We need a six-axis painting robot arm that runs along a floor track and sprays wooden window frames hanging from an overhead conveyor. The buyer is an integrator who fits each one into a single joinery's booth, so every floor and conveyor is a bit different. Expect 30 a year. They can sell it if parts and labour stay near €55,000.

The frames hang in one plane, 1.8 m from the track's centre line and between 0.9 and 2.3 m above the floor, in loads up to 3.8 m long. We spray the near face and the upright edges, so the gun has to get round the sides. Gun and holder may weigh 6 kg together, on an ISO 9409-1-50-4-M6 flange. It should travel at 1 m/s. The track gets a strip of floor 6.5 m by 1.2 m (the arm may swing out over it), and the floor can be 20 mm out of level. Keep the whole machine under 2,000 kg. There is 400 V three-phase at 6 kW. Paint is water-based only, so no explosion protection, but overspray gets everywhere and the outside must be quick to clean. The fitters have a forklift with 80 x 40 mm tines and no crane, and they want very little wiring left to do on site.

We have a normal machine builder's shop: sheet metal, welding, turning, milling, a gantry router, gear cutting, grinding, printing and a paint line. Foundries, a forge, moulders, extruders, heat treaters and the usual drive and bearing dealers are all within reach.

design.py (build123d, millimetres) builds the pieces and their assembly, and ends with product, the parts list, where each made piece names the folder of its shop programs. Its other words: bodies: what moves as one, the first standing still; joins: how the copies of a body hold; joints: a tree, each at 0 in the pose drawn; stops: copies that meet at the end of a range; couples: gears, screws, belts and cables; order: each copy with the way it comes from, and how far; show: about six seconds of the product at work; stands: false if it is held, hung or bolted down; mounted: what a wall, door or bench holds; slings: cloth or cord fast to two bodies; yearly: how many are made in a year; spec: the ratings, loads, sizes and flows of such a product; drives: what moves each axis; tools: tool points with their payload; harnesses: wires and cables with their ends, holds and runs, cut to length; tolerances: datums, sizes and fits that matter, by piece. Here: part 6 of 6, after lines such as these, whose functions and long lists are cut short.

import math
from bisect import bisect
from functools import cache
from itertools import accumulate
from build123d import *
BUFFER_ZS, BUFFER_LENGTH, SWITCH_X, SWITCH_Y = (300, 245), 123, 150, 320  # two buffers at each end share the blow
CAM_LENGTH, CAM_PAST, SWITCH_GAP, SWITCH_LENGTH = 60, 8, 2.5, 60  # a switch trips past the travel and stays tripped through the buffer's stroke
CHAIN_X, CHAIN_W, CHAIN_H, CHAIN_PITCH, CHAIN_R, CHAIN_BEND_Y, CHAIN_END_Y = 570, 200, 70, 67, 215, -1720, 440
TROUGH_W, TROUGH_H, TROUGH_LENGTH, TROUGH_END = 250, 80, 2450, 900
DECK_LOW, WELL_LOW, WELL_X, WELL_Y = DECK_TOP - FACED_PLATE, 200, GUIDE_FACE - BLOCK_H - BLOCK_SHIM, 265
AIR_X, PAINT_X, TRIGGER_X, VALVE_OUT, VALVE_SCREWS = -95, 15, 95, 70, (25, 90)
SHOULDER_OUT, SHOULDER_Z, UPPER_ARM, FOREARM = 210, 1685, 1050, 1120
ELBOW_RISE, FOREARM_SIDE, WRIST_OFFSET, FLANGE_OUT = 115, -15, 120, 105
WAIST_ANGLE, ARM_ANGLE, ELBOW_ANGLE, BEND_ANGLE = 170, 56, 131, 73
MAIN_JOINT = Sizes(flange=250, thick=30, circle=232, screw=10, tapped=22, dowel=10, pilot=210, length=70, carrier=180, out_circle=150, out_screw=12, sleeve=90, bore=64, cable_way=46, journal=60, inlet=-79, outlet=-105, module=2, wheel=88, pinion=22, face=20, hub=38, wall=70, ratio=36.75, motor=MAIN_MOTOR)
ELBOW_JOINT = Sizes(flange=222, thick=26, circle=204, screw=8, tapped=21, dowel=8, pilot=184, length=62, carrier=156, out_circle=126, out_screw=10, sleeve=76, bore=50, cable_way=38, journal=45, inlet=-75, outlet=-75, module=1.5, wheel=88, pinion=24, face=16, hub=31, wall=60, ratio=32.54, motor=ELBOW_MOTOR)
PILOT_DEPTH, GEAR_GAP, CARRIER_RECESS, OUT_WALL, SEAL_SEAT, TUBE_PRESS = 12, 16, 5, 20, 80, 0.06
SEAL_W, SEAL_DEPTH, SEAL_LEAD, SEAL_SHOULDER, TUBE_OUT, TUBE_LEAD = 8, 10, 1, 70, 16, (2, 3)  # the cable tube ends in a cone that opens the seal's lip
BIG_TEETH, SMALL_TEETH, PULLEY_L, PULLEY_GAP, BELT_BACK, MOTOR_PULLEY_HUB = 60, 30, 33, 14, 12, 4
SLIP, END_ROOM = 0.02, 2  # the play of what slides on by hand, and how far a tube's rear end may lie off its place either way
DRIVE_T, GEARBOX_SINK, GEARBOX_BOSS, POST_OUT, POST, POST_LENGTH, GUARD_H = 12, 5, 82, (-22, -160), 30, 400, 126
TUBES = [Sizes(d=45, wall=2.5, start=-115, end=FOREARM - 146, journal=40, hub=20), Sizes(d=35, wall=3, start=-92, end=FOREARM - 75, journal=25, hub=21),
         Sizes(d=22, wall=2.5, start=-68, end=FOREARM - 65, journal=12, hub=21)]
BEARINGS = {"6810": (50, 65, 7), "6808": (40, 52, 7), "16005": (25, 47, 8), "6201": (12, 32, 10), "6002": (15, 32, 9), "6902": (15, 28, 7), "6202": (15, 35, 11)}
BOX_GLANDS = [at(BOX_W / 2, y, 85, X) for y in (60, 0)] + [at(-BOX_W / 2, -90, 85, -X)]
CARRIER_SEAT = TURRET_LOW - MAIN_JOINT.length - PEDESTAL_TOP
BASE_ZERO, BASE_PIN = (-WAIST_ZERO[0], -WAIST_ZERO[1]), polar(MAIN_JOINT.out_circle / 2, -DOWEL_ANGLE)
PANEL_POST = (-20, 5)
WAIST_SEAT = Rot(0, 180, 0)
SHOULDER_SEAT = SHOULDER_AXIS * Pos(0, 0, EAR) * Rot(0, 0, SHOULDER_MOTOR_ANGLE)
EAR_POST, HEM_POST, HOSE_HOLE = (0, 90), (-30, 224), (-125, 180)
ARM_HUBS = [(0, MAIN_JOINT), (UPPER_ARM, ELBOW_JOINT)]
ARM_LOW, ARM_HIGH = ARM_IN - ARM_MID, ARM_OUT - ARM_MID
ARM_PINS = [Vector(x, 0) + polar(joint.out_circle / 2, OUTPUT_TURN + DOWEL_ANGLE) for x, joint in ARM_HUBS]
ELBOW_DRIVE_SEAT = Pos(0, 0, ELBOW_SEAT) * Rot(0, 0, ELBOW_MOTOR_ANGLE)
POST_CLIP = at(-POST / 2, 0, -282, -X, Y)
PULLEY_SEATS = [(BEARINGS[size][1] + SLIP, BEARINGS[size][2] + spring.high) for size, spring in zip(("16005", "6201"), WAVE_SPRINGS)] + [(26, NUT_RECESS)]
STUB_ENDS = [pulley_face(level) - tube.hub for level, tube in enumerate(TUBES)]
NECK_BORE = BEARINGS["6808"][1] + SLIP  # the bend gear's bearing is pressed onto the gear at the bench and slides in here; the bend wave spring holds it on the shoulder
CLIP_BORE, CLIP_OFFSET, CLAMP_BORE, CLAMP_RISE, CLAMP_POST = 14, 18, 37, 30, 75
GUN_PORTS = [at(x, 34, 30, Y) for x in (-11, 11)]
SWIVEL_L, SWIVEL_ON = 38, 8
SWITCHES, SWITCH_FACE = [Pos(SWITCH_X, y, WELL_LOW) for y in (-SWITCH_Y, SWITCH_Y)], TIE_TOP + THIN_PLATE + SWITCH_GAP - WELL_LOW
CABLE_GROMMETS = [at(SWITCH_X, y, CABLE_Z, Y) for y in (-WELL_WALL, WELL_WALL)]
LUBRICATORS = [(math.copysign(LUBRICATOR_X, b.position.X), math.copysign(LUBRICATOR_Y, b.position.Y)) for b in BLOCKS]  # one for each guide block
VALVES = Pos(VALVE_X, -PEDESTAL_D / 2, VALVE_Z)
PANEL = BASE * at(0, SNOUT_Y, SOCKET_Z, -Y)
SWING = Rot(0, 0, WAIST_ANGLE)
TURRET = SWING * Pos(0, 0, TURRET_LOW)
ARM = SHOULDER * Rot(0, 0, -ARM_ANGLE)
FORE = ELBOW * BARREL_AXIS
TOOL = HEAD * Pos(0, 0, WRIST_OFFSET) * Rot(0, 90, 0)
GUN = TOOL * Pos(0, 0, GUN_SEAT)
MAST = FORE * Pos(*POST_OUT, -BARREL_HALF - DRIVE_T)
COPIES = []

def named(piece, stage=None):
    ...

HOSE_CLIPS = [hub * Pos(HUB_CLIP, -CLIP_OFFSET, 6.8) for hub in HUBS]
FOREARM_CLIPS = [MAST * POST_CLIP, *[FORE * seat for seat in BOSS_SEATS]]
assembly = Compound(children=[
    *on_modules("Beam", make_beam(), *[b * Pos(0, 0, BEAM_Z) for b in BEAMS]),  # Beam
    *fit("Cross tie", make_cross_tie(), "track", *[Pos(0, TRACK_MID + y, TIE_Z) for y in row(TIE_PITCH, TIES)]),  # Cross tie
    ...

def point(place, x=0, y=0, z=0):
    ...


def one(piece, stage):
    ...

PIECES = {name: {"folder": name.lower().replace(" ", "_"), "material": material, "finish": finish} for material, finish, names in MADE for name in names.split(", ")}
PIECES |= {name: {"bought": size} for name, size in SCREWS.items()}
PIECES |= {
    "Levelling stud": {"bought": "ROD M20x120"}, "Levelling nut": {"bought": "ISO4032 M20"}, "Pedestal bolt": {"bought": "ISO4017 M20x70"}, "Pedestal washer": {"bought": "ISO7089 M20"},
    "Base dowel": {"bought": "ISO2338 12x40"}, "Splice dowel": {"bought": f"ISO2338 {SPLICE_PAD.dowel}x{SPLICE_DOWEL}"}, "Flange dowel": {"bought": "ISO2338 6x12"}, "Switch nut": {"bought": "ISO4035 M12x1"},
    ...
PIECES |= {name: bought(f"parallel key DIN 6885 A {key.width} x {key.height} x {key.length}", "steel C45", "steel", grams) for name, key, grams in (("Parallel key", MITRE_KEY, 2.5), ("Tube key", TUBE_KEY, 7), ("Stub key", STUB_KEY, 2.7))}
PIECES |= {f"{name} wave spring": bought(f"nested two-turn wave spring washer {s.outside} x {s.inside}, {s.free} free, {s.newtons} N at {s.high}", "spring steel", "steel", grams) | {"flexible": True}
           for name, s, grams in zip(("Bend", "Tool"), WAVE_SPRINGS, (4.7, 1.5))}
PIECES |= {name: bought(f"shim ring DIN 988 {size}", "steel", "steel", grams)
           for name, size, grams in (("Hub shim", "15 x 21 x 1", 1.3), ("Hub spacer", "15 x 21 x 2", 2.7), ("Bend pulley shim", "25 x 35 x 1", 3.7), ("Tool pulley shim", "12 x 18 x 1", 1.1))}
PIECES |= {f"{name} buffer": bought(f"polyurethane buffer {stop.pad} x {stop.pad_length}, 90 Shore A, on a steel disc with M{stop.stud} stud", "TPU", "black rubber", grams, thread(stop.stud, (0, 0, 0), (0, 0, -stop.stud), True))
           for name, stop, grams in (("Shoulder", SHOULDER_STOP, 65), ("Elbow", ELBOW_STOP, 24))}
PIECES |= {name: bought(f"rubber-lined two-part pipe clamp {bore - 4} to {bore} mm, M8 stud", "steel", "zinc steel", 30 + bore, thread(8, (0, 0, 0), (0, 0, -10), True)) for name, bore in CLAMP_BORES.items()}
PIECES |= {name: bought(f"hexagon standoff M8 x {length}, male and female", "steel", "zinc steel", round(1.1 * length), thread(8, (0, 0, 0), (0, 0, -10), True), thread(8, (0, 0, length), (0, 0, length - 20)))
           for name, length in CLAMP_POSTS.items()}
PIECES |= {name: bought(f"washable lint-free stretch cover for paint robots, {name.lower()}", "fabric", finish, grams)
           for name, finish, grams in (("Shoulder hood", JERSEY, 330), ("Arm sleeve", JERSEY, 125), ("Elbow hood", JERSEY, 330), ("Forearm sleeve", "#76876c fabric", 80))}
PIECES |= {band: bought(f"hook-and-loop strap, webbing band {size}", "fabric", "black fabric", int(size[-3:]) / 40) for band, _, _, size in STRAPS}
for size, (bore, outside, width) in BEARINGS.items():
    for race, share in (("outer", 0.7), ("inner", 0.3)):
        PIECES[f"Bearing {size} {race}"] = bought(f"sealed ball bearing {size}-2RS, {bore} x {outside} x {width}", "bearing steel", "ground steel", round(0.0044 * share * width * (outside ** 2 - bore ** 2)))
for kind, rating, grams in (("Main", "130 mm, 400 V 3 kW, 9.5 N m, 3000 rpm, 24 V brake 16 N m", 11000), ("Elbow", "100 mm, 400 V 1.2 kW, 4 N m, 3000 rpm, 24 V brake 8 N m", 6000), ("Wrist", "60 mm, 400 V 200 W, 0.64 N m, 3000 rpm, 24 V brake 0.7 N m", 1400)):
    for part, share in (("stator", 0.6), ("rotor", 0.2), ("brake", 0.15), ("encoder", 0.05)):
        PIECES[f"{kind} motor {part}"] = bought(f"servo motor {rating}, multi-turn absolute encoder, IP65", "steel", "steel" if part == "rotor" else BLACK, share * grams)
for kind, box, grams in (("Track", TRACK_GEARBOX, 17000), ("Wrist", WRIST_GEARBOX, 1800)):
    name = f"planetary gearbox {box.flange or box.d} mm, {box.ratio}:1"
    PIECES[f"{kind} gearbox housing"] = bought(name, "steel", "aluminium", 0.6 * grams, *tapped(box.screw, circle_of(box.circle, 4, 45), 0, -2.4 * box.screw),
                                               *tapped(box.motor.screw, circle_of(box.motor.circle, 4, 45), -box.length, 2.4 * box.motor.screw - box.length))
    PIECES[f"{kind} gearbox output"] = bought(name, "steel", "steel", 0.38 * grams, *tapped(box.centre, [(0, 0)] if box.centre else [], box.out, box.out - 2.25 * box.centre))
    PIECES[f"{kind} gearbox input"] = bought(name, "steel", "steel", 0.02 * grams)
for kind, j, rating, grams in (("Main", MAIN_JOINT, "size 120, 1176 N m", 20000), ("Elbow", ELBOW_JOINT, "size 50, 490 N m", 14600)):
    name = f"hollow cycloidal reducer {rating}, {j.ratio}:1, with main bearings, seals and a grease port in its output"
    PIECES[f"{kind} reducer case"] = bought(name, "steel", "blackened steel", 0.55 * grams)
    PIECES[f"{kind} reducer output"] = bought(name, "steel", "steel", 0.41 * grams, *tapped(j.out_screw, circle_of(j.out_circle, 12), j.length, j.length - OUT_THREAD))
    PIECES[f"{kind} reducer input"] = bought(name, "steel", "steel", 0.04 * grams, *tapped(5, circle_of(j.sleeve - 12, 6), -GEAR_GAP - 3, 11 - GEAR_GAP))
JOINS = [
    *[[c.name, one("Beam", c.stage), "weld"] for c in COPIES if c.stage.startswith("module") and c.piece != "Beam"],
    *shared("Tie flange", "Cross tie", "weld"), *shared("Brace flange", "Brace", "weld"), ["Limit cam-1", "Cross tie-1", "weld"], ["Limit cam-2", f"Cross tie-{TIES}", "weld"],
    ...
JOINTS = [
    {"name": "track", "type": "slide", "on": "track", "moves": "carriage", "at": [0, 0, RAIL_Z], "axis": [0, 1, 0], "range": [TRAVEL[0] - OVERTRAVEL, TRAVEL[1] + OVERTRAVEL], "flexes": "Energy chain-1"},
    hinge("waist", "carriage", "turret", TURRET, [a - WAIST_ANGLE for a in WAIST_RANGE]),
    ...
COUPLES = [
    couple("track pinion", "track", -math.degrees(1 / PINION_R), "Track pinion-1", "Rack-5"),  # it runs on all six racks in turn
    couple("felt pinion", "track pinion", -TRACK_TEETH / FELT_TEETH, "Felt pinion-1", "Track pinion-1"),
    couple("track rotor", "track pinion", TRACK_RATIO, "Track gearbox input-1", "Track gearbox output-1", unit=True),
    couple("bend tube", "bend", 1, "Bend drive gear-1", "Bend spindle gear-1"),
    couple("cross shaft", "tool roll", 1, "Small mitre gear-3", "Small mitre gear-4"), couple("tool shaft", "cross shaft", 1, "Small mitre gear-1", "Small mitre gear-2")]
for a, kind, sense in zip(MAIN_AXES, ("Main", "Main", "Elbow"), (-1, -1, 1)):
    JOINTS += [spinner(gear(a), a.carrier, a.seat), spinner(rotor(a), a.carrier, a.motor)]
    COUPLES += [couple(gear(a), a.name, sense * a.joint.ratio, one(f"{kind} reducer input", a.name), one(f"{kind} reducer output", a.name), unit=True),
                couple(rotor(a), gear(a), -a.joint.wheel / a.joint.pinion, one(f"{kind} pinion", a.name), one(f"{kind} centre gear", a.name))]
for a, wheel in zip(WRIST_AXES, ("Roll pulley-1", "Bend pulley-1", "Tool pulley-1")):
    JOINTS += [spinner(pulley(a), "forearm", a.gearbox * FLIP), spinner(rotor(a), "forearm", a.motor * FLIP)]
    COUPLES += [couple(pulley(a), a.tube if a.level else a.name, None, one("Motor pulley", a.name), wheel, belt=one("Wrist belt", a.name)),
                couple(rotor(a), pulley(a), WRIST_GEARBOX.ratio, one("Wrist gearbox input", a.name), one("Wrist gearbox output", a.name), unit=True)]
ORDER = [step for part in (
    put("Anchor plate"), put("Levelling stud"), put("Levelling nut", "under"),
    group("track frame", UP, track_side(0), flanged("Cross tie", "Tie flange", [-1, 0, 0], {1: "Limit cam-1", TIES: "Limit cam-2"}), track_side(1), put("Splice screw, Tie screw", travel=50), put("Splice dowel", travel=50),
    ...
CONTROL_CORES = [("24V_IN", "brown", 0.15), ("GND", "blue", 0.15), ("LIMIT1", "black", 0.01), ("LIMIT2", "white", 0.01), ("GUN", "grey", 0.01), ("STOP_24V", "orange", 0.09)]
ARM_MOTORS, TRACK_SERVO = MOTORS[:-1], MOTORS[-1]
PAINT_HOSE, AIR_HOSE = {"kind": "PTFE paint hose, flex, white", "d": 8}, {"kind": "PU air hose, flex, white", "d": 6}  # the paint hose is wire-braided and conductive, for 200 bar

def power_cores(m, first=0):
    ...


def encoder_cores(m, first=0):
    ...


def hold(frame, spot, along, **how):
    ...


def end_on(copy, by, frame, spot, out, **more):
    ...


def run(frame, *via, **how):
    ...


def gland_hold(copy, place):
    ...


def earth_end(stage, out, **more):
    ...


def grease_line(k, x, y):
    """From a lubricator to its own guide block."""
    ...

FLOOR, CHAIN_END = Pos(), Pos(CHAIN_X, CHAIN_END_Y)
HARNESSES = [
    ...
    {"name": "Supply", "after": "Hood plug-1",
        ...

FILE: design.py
     "cables": [{"kind": "37x0.75 screened chain cable, 600 V", "d": 23, "from": "cabinet", "to": "power",
                 "cores": [[net, pin, pin, colour + " 1.5 mm2" * (m.kind == "Main"), amps] for m in ARM_MOTORS for net, pin, _, colour, amps in power_cores(m, m.first)] + [["arm PE", "43", "PE", "green-yellow 2.5 mm2", 0]]},
                {"kind": "24x0.25 screened twisted-pair chain cable", "d": 13, "from": "cabinet", "to": "encoders", "cores": [[net, "E" + pin, pin, *rest] for m in ARM_MOTORS for net, pin, _, *rest in encoder_cores(m, m.first)]},
                {"kind": "6x1.5 screened chain cable", "from": "cabinet", "to": "track power", "cores": power_cores(TRACK_SERVO, TRACK_SERVO.first)},
                {"kind": "4x0.25 screened chain cable", "from": "cabinet", "to": "track encoder", "cores": [[net, "E" + pin, *rest] for net, pin, *rest in encoder_cores(TRACK_SERVO, TRACK_SERVO.first)]},
                {"kind": "6x0.75 chain cable", "d": 8.5, "from": "cabinet", "to": "control", "cores": [[net, f"C{k}", str(k), *rest] for k, (net, *rest) in enumerate(CONTROL_CORES, 1)]},
                {**PAINT_HOSE, "from": "cabinet", "to": "paint"}, {**AIR_HOSE, "from": "cabinet", "to": "air"}]},
    *[{"name": f"Limit {k}", "after": "Carriage board-1",
       "ends": {"board": {"board": "Carriage board-1", "ref": f"J{k + 1}", "fitted_in_place": True, "keyed": "coding keys"}, "switch": end_on(f"Limit switch-{k}", "lead", SWITCHES[k - 1], (0, 0, SWITCH_FACE + SWITCH_LENGTH), (0, 0, 1))},
       "holds": {"gland": gland_hold(f"Cable gland-{k}", BOX_GLANDS[k - 1]), "wall": hold(CABLE_GROMMETS[k - 1], (0, 0, 0), (0, 0, 1), by=f"Cable grommet-{k}"),
                 "deck": hold(FLOOR, (30, side * 165, DECK_LOW - 3), (0, 1, 0), by="tape", on="Deck-1", after=f"Limit switch-{k}")},  # a self-adhesive tie base
       "runs": [["board", 205, "gland"], run(FLOOR, "gland", 1350 - 80 * k, (450, 260, 1050 - 70 * k), (430, 270, 940 - 70 * k), (200, 270, 730), (65, 220, 630), (45, 120, 520), (10, side * 60, 395), (30, side * 110, 354), "deck"),
                run(FLOOR, "deck", 180, (90, side * 215, 350), "wall", 125, (SWITCH_X, side * 312, 315), "switch")],
       "cables": [{"kind": "3x0.34 cable", "d": 5, "from": "board", "to": "switch", "cores": [["+24V", "1", "1", "brown", 0.02], [f"LIMIT{k}", "2", "2", "black", 0.01], ["GND", "3", "3", "blue", 0.02]]}]} for k, side in ((1, -1), (2, 1))],
    {"name": "Track earth", "after": one("Earth stud", "track"),
     "ends": {"stud": earth_end("track", (-1, 0, 0)), "cabinet": {"by": "open", "at": [CHAIN_X, TROUGH_END + 100, 5], "out": [-1, 0, 0]}},
     "runs": [["stud", 350, "cabinet"]], "wires": [["PE", "stud.1", "cabinet.1", "6 mm2 flex 600 V green-yellow"]]},
    *[grease_line(k, *spot) for k, spot in enumerate(LUBRICATORS, 1)],
    {"name": "Valve", "after": "Carriage board-1",
     "ends": {"board": {"board": "Carriage board-1", "ref": "J4", "fitted_in_place": True}, "valve": end_on("Trigger valve-1", "lead", VALVES, (TRIGGER_X + 11, 10 - VALVE_OUT, 40), (1, 0, 0))},
     "holds": {"gland": gland_hold("Cable gland-3", BOX_GLANDS[2])},
     "runs": [["board", 205, "gland"], run(FLOOR, "gland", 375, (345, -275, 890), (360, -270, 1020), (310, -275, 1075), "valve")],
     "cables": [{"kind": "2x0.5 cable", "d": 5, "from": "board", "to": "valve", "cores": [["VALVE_24V", "1", "1", "brown", 0.09], ["VALVE", "2", "2", "blue", 0.09]]}]},
    {"name": "Pilot air", "after": "Carriage board-1",
     "ends": {"regulator": end_on("Air regulator-1", "fitting", VALVES, (AIR_X + 22, -VALVE_OUT - 22, 23), (1, 0, 0)), "valve": end_on("Trigger valve-1", "fitting", VALVES, (TRIGGER_X, -VALVE_OUT - 35, 12), (0, -1, 0))},
     "runs": [run(VALVES, "regulator", 230, (-25, -125, 20), (50, -160, 15), "valve")], "cables": [{**AIR_HOSE, "from": "regulator", "to": "valve"}]},
    {"name": "Gun hoses", "after": "".join(named("Short screw")[-1:]),
     "ends": {"paint": end_on("Paint regulator-1", "fitting", VALVES, (PAINT_X, -VALVE_OUT, 70), (0, 0, 1)), "air": end_on("Trigger valve-1", "fitting", VALVES, (TRIGGER_X, -VALVE_OUT - 18, 24), (0, 0, 1)),
              "gun paint": end_on("Hose swivel-1", "fitting", GUN * GUN_PORTS[0], (0, 0, SWIVEL_L - SWIVEL_ON), (0, 0, 1)), "gun air": end_on("Spray gun-1", "fitting", GUN * GUN_PORTS[1], (0, 0, 0), (0, 0, 1))},
     "holds": {"base": hold(PANEL, (*PANEL_POST, 6 + CLAMP_POST + CLAMP_RISE), (0, 1, 0), by="Conduit clamp-1"),
               "turret": hold(TURRET, (HEM_POST[0], HEM_POST[1] + 24, 35), (-1, 0, 0), tie=one("Short tie post", "hem")),
               **{name: hold(clip, (0, CLIP_OFFSET, CLIP_BORE / 2 + 2), (1, 0, 0), by=f"Hose clip-{k}") for k, name, clip in zip((1, 2), ("shoulder", "elbow"), HOSE_CLIPS)},
               "post": hold(MAST * POST_CLIP, (0, CLIP_OFFSET, CLIP_BORE / 2 + 2), (-1, 0, 0), by="Hose clip-3"),
               **{name: hold(clip, (0, CLIP_OFFSET, CLIP_BORE / 2 + 2), (1, 0, 0), by=f"Hose clip-{k}") for k, name, clip in zip((4, 5), ("forearm", "cuff"), FOREARM_CLIPS[1:])},
               "gun": hold(TOOL, (0, -21, 190), (0, 0, 1), tie="Gun holder-1")},  # the tie holds the spiral wrap; inside it the paint hose turns with its swivel
     "runs": [run(FLOOR, "paint", 315, (100, -340, 1190), (20, -350, 1220), "base"), run(FLOOR, "air", 415, (170, -350, 1160), (30, -365, 1210), "base"),
              run(FLOOR, "base", 1200, (-45, -350, 1480), (-170, -320, 1625), (-310, -280, 1565), (-260, -240, 1455), (-130, -228, 1470), "turret", cover="conduit 28"),
              run(SWING, "turret", 650, (-105, 188, 1490), (*HOSE_HOLE, 1525), (-80, 200, 1610), (90, 232, 1620), (200, 232, 1675), "shoulder", cover="white spiral"),
              run(ARM, "shoulder", 920, (300, 0, 224), (750, 0, 224), "elbow", cover="white spiral"),
              run(SWING, "elbow", 1010, (850, 215, 2650), (930, 100, 2810), (940, 20, 2905), (850, 0, 2975), (770, 40, 3020), (840, 75, 3050), "post", cover="white spiral"),
              run(SWING, "post", 1020, (1030, 10, 3020), (1055, -30, 2960), (985, -28, 2925), (985, -50, 2872), (1045, -125, 2780), (1065, -165, 2640), (1040, -150, 2430), "forearm", cover="white spiral"),
              run(FORE, "forearm", 455, (76, 15, 620), "cuff", cover="white spiral"),
              run(SWING, "cuff", 870, (1040, -70, 1600), (1030, -50, 1470), (1100, -60, 1405), (1230, -90, 1470), (1310, 20, 1545), "gun", cover="white spiral"),
              run(GUN, "gun", 315, (-45, -15, -15), (-70, 60, -25), (-35, 112, 12), "gun paint"), run(GUN, "gun", 280, (45, -15, -15), (60, 50, -20), (30, 85, 15), "gun air")],
     "cables": [{**PAINT_HOSE, "from": "paint", "to": "gun paint"}, {**AIR_HOSE, "from": "air", "to": "gun air"}]}]

DRIVES = [  # joint, motor, rated and peak torque or force, speed; at full speed the track motor turns at 3540 rpm, between its rated and its top speed
    ("track", "Main", 3200, 7000, 1000), ("waist", "Main", 1150, 2900, 110), ("shoulder", "Main", 1150, 2900, 110), ("elbow", "Elbow", 390, 1100, 120),
    ("roll", "Wrist", 39, 40, 257), ("bend", "Wrist", 28, 35, 257), ("tool roll", "Wrist", 10, 15, 257)]
# The wrist's shafts run inside one another: the bend pulley turns by roll + bend, the tool pulley by roll + bend + tool roll
COUPLED = {"bend": {"with": "roll"}, "tool roll": {"with": "bend"}}


def bearing_seats():
    """Light press fits, M7 in the housings and js6 on the shafts, and the sliding fits in the wrist's neck and at the rear of its tubes."""
    copies, seats = {c.name: c for c in COPIES}, {}
    for race, host in [(copies[a], copies[b]) for a, b, _ in JOINS if a in copies and a.startswith("Bearing")]:
        bore, outside, width = BEARINGS[race.piece.split()[1]]
        band = (0.021, 0.025, 0.03)[bisect((30, 50), outside)]
        size = {"d": outside, "size": [-band, 0]} if race.piece.endswith("outer") else {"d": bore, "size": "js6"}
        face = race.name if race.piece.endswith("outer") else bore  # the inner rings on a shaft share one journal
        seats.setdefault(host.piece, {})[face] = {"at": point(host.place.inverse() * race.place, z=width / 2), **size}
    sliding = [("Wrist drive plate", BEARINGS["6808"][1] + SLIP, -DRIVE_T / 2, "JS7"), ("Wrist neck", NECK_BORE, -44, "JS7")]
    for axis, tube, end, (seat, _) in zip(("Roll", "Bend", "Tool"), TUBES, STUB_ENDS, PULLEY_SEATS):
        sliding += [(f"{axis} stub", tube.journal - SLIP, end + 10, "js6"), (f"{axis} pulley", tube.journal, -PULLEY_L / 2, "H7")] + [(f"{axis} pulley", seat, 4 - PULLEY_L, "JS7")] * (axis != "Tool")
    for piece, d, z, size in sliding:
        seats.setdefault(piece, {})[d] = {"at": [0, 0, z], "d": round(d, 2), "size": size}
    return {piece: {"features": list(faces.values())} for piece, faces in seats.items()}


def output_seat(joint, centre, pin, face, into):
    """A link's spigot seat, pin hole and seal seat for a reducer; into is the way that the pin goes in."""
    return [{"at": [centre, 0, face - 2 * into], "d": joint.carrier, "size": "H8", "position": 0.15}, {"at": [*(round(v, 3) for v in tuple(pin)[:2]), face + 8 * into], "d": joint.dowel, "size": "H7", "position": 0.1},
            {"at": [centre, 0, face + SEAL_DEPTH / 2 * into], "d": SEAL_SEAT, "size": "H8", "position": 0.15, "ra": 1.6}]


def case_seats(joint, *seats):
    return {"features": [{"at": point(seat, joint.pilot / 2, 0, -PILOT_DEPTH / 2), "size": "H8"} for seat in seats]}


def spray_pose(y, height, turn=0):
    """The gun square to the work, with the carriage at y and the wrist at that height."""
    out, rise, reach = 1170 - SHOULDER_OUT, height - SHOULDER_Z, math.hypot(FOREARM, ELBOW_RISE)
    span = math.hypot(out, rise)
    arm = math.degrees(math.atan2(rise, out) + math.acos((span ** 2 + UPPER_ARM ** 2 - reach ** 2) / (2 * span * UPPER_ARM)))
    elbow = math.degrees(math.acos((span ** 2 - UPPER_ARM ** 2 - reach ** 2) / (2 * reach * UPPER_ARM)) + math.atan2(ELBOW_RISE, FOREARM))
    return {"track": y, "waist": 180 - WAIST_ANGLE, "shoulder": round(ARM_ANGLE - arm), "elbow": round(elbow - ELBOW_ANGLE), "roll": 0, "bend": round(BEND_ANGLE + arm - elbow), "tool roll": turn}


product = {
    "name": "Six-axis painting robot arm on a floor track",
    "yearly": 30,
    "pieces": PIECES,
    "bodies": {body: [c.name for c in COPIES if c.body == body] for body in dict.fromkeys(c.body for c in COPIES)},
    "joins": JOINS,
    "joints": JOINTS,
    "stops": [{"joint": "track", "at": end, "between": [f"Cross plate-{2 - k % 2}", f"Track buffer-{k}"]} for k, end in enumerate(2 * JOINTS[0]["range"], 1)],
    "couples": COUPLES,
    "drives": [{"joint": joint, "by": [one(f"{kind} motor stator", joint), one(f"{kind} motor rotor", joint)], "rated": rated, "peak": peak, "speed": speed, "brake": True, **COUPLED.get(joint, {})}
               for joint, kind, rated, peak, speed in DRIVES],
    "tools": [{"on": "Tool flange-1", "at": point(TOOL, z=FLANGE_OUT), "payload_kg": 6}],
    "slings": [["Shoulder hood-1", "turret", "upper arm"], ["Elbow hood-1", "upper arm", "forearm"]],  # the cover stretches over both joints and carries nothing
    "harnesses": HARNESSES,
    "order": ORDER,
    "show": [{"move": spray_pose(450, 1000), "seconds": 1}, {"move": spray_pose(450, 2200), "seconds": 1.6}, {"move": spray_pose(-1800, 2200, 90), "seconds": 3.8}, {"move": spray_pose(-1800, 1000), "seconds": 1.6},
             {"move": spray_pose(-600, 1500, 90) | {"waist": 35, "roll": 40}, "seconds": 2.1}, {"move": dict.fromkeys(spray_pose(0, 1500), 0), "seconds": 1.3}],
    "tolerances": {"together": [["Base", "Pedestal top"], ["Rack", "Rack ledge"], ["Splice plate", "Splice pad"]], **bearing_seats(), "Base": {"features": output_seat(MAIN_JOINT, 0, BASE_PIN, CARRIER_SEAT, -1)},
                   "Upper arm": {"features": [f for (x, joint), pin in zip(ARM_HUBS, ARM_PINS) for f in output_seat(joint, x, pin, ARM_LOW + CARRIER_RECESS, 1)]},
                   "Turret": case_seats(MAIN_JOINT, WAIST_SEAT, SHOULDER_SEAT), "Elbow housing": case_seats(ELBOW_JOINT, ELBOW_DRIVE_SEAT)},
    "stands": False,
    "mounted": named("Anchor plate") + named("Chain trough"),  # by the builder's floor anchors
    # The mass is an estimate: 550 kg of arm and pedestal, 170 kg of carriage and 850 kg of track. The pieces come to 1760 kg.
    "spec": {"grams": 1570000, "volts": 400, "watts": 6000},
}
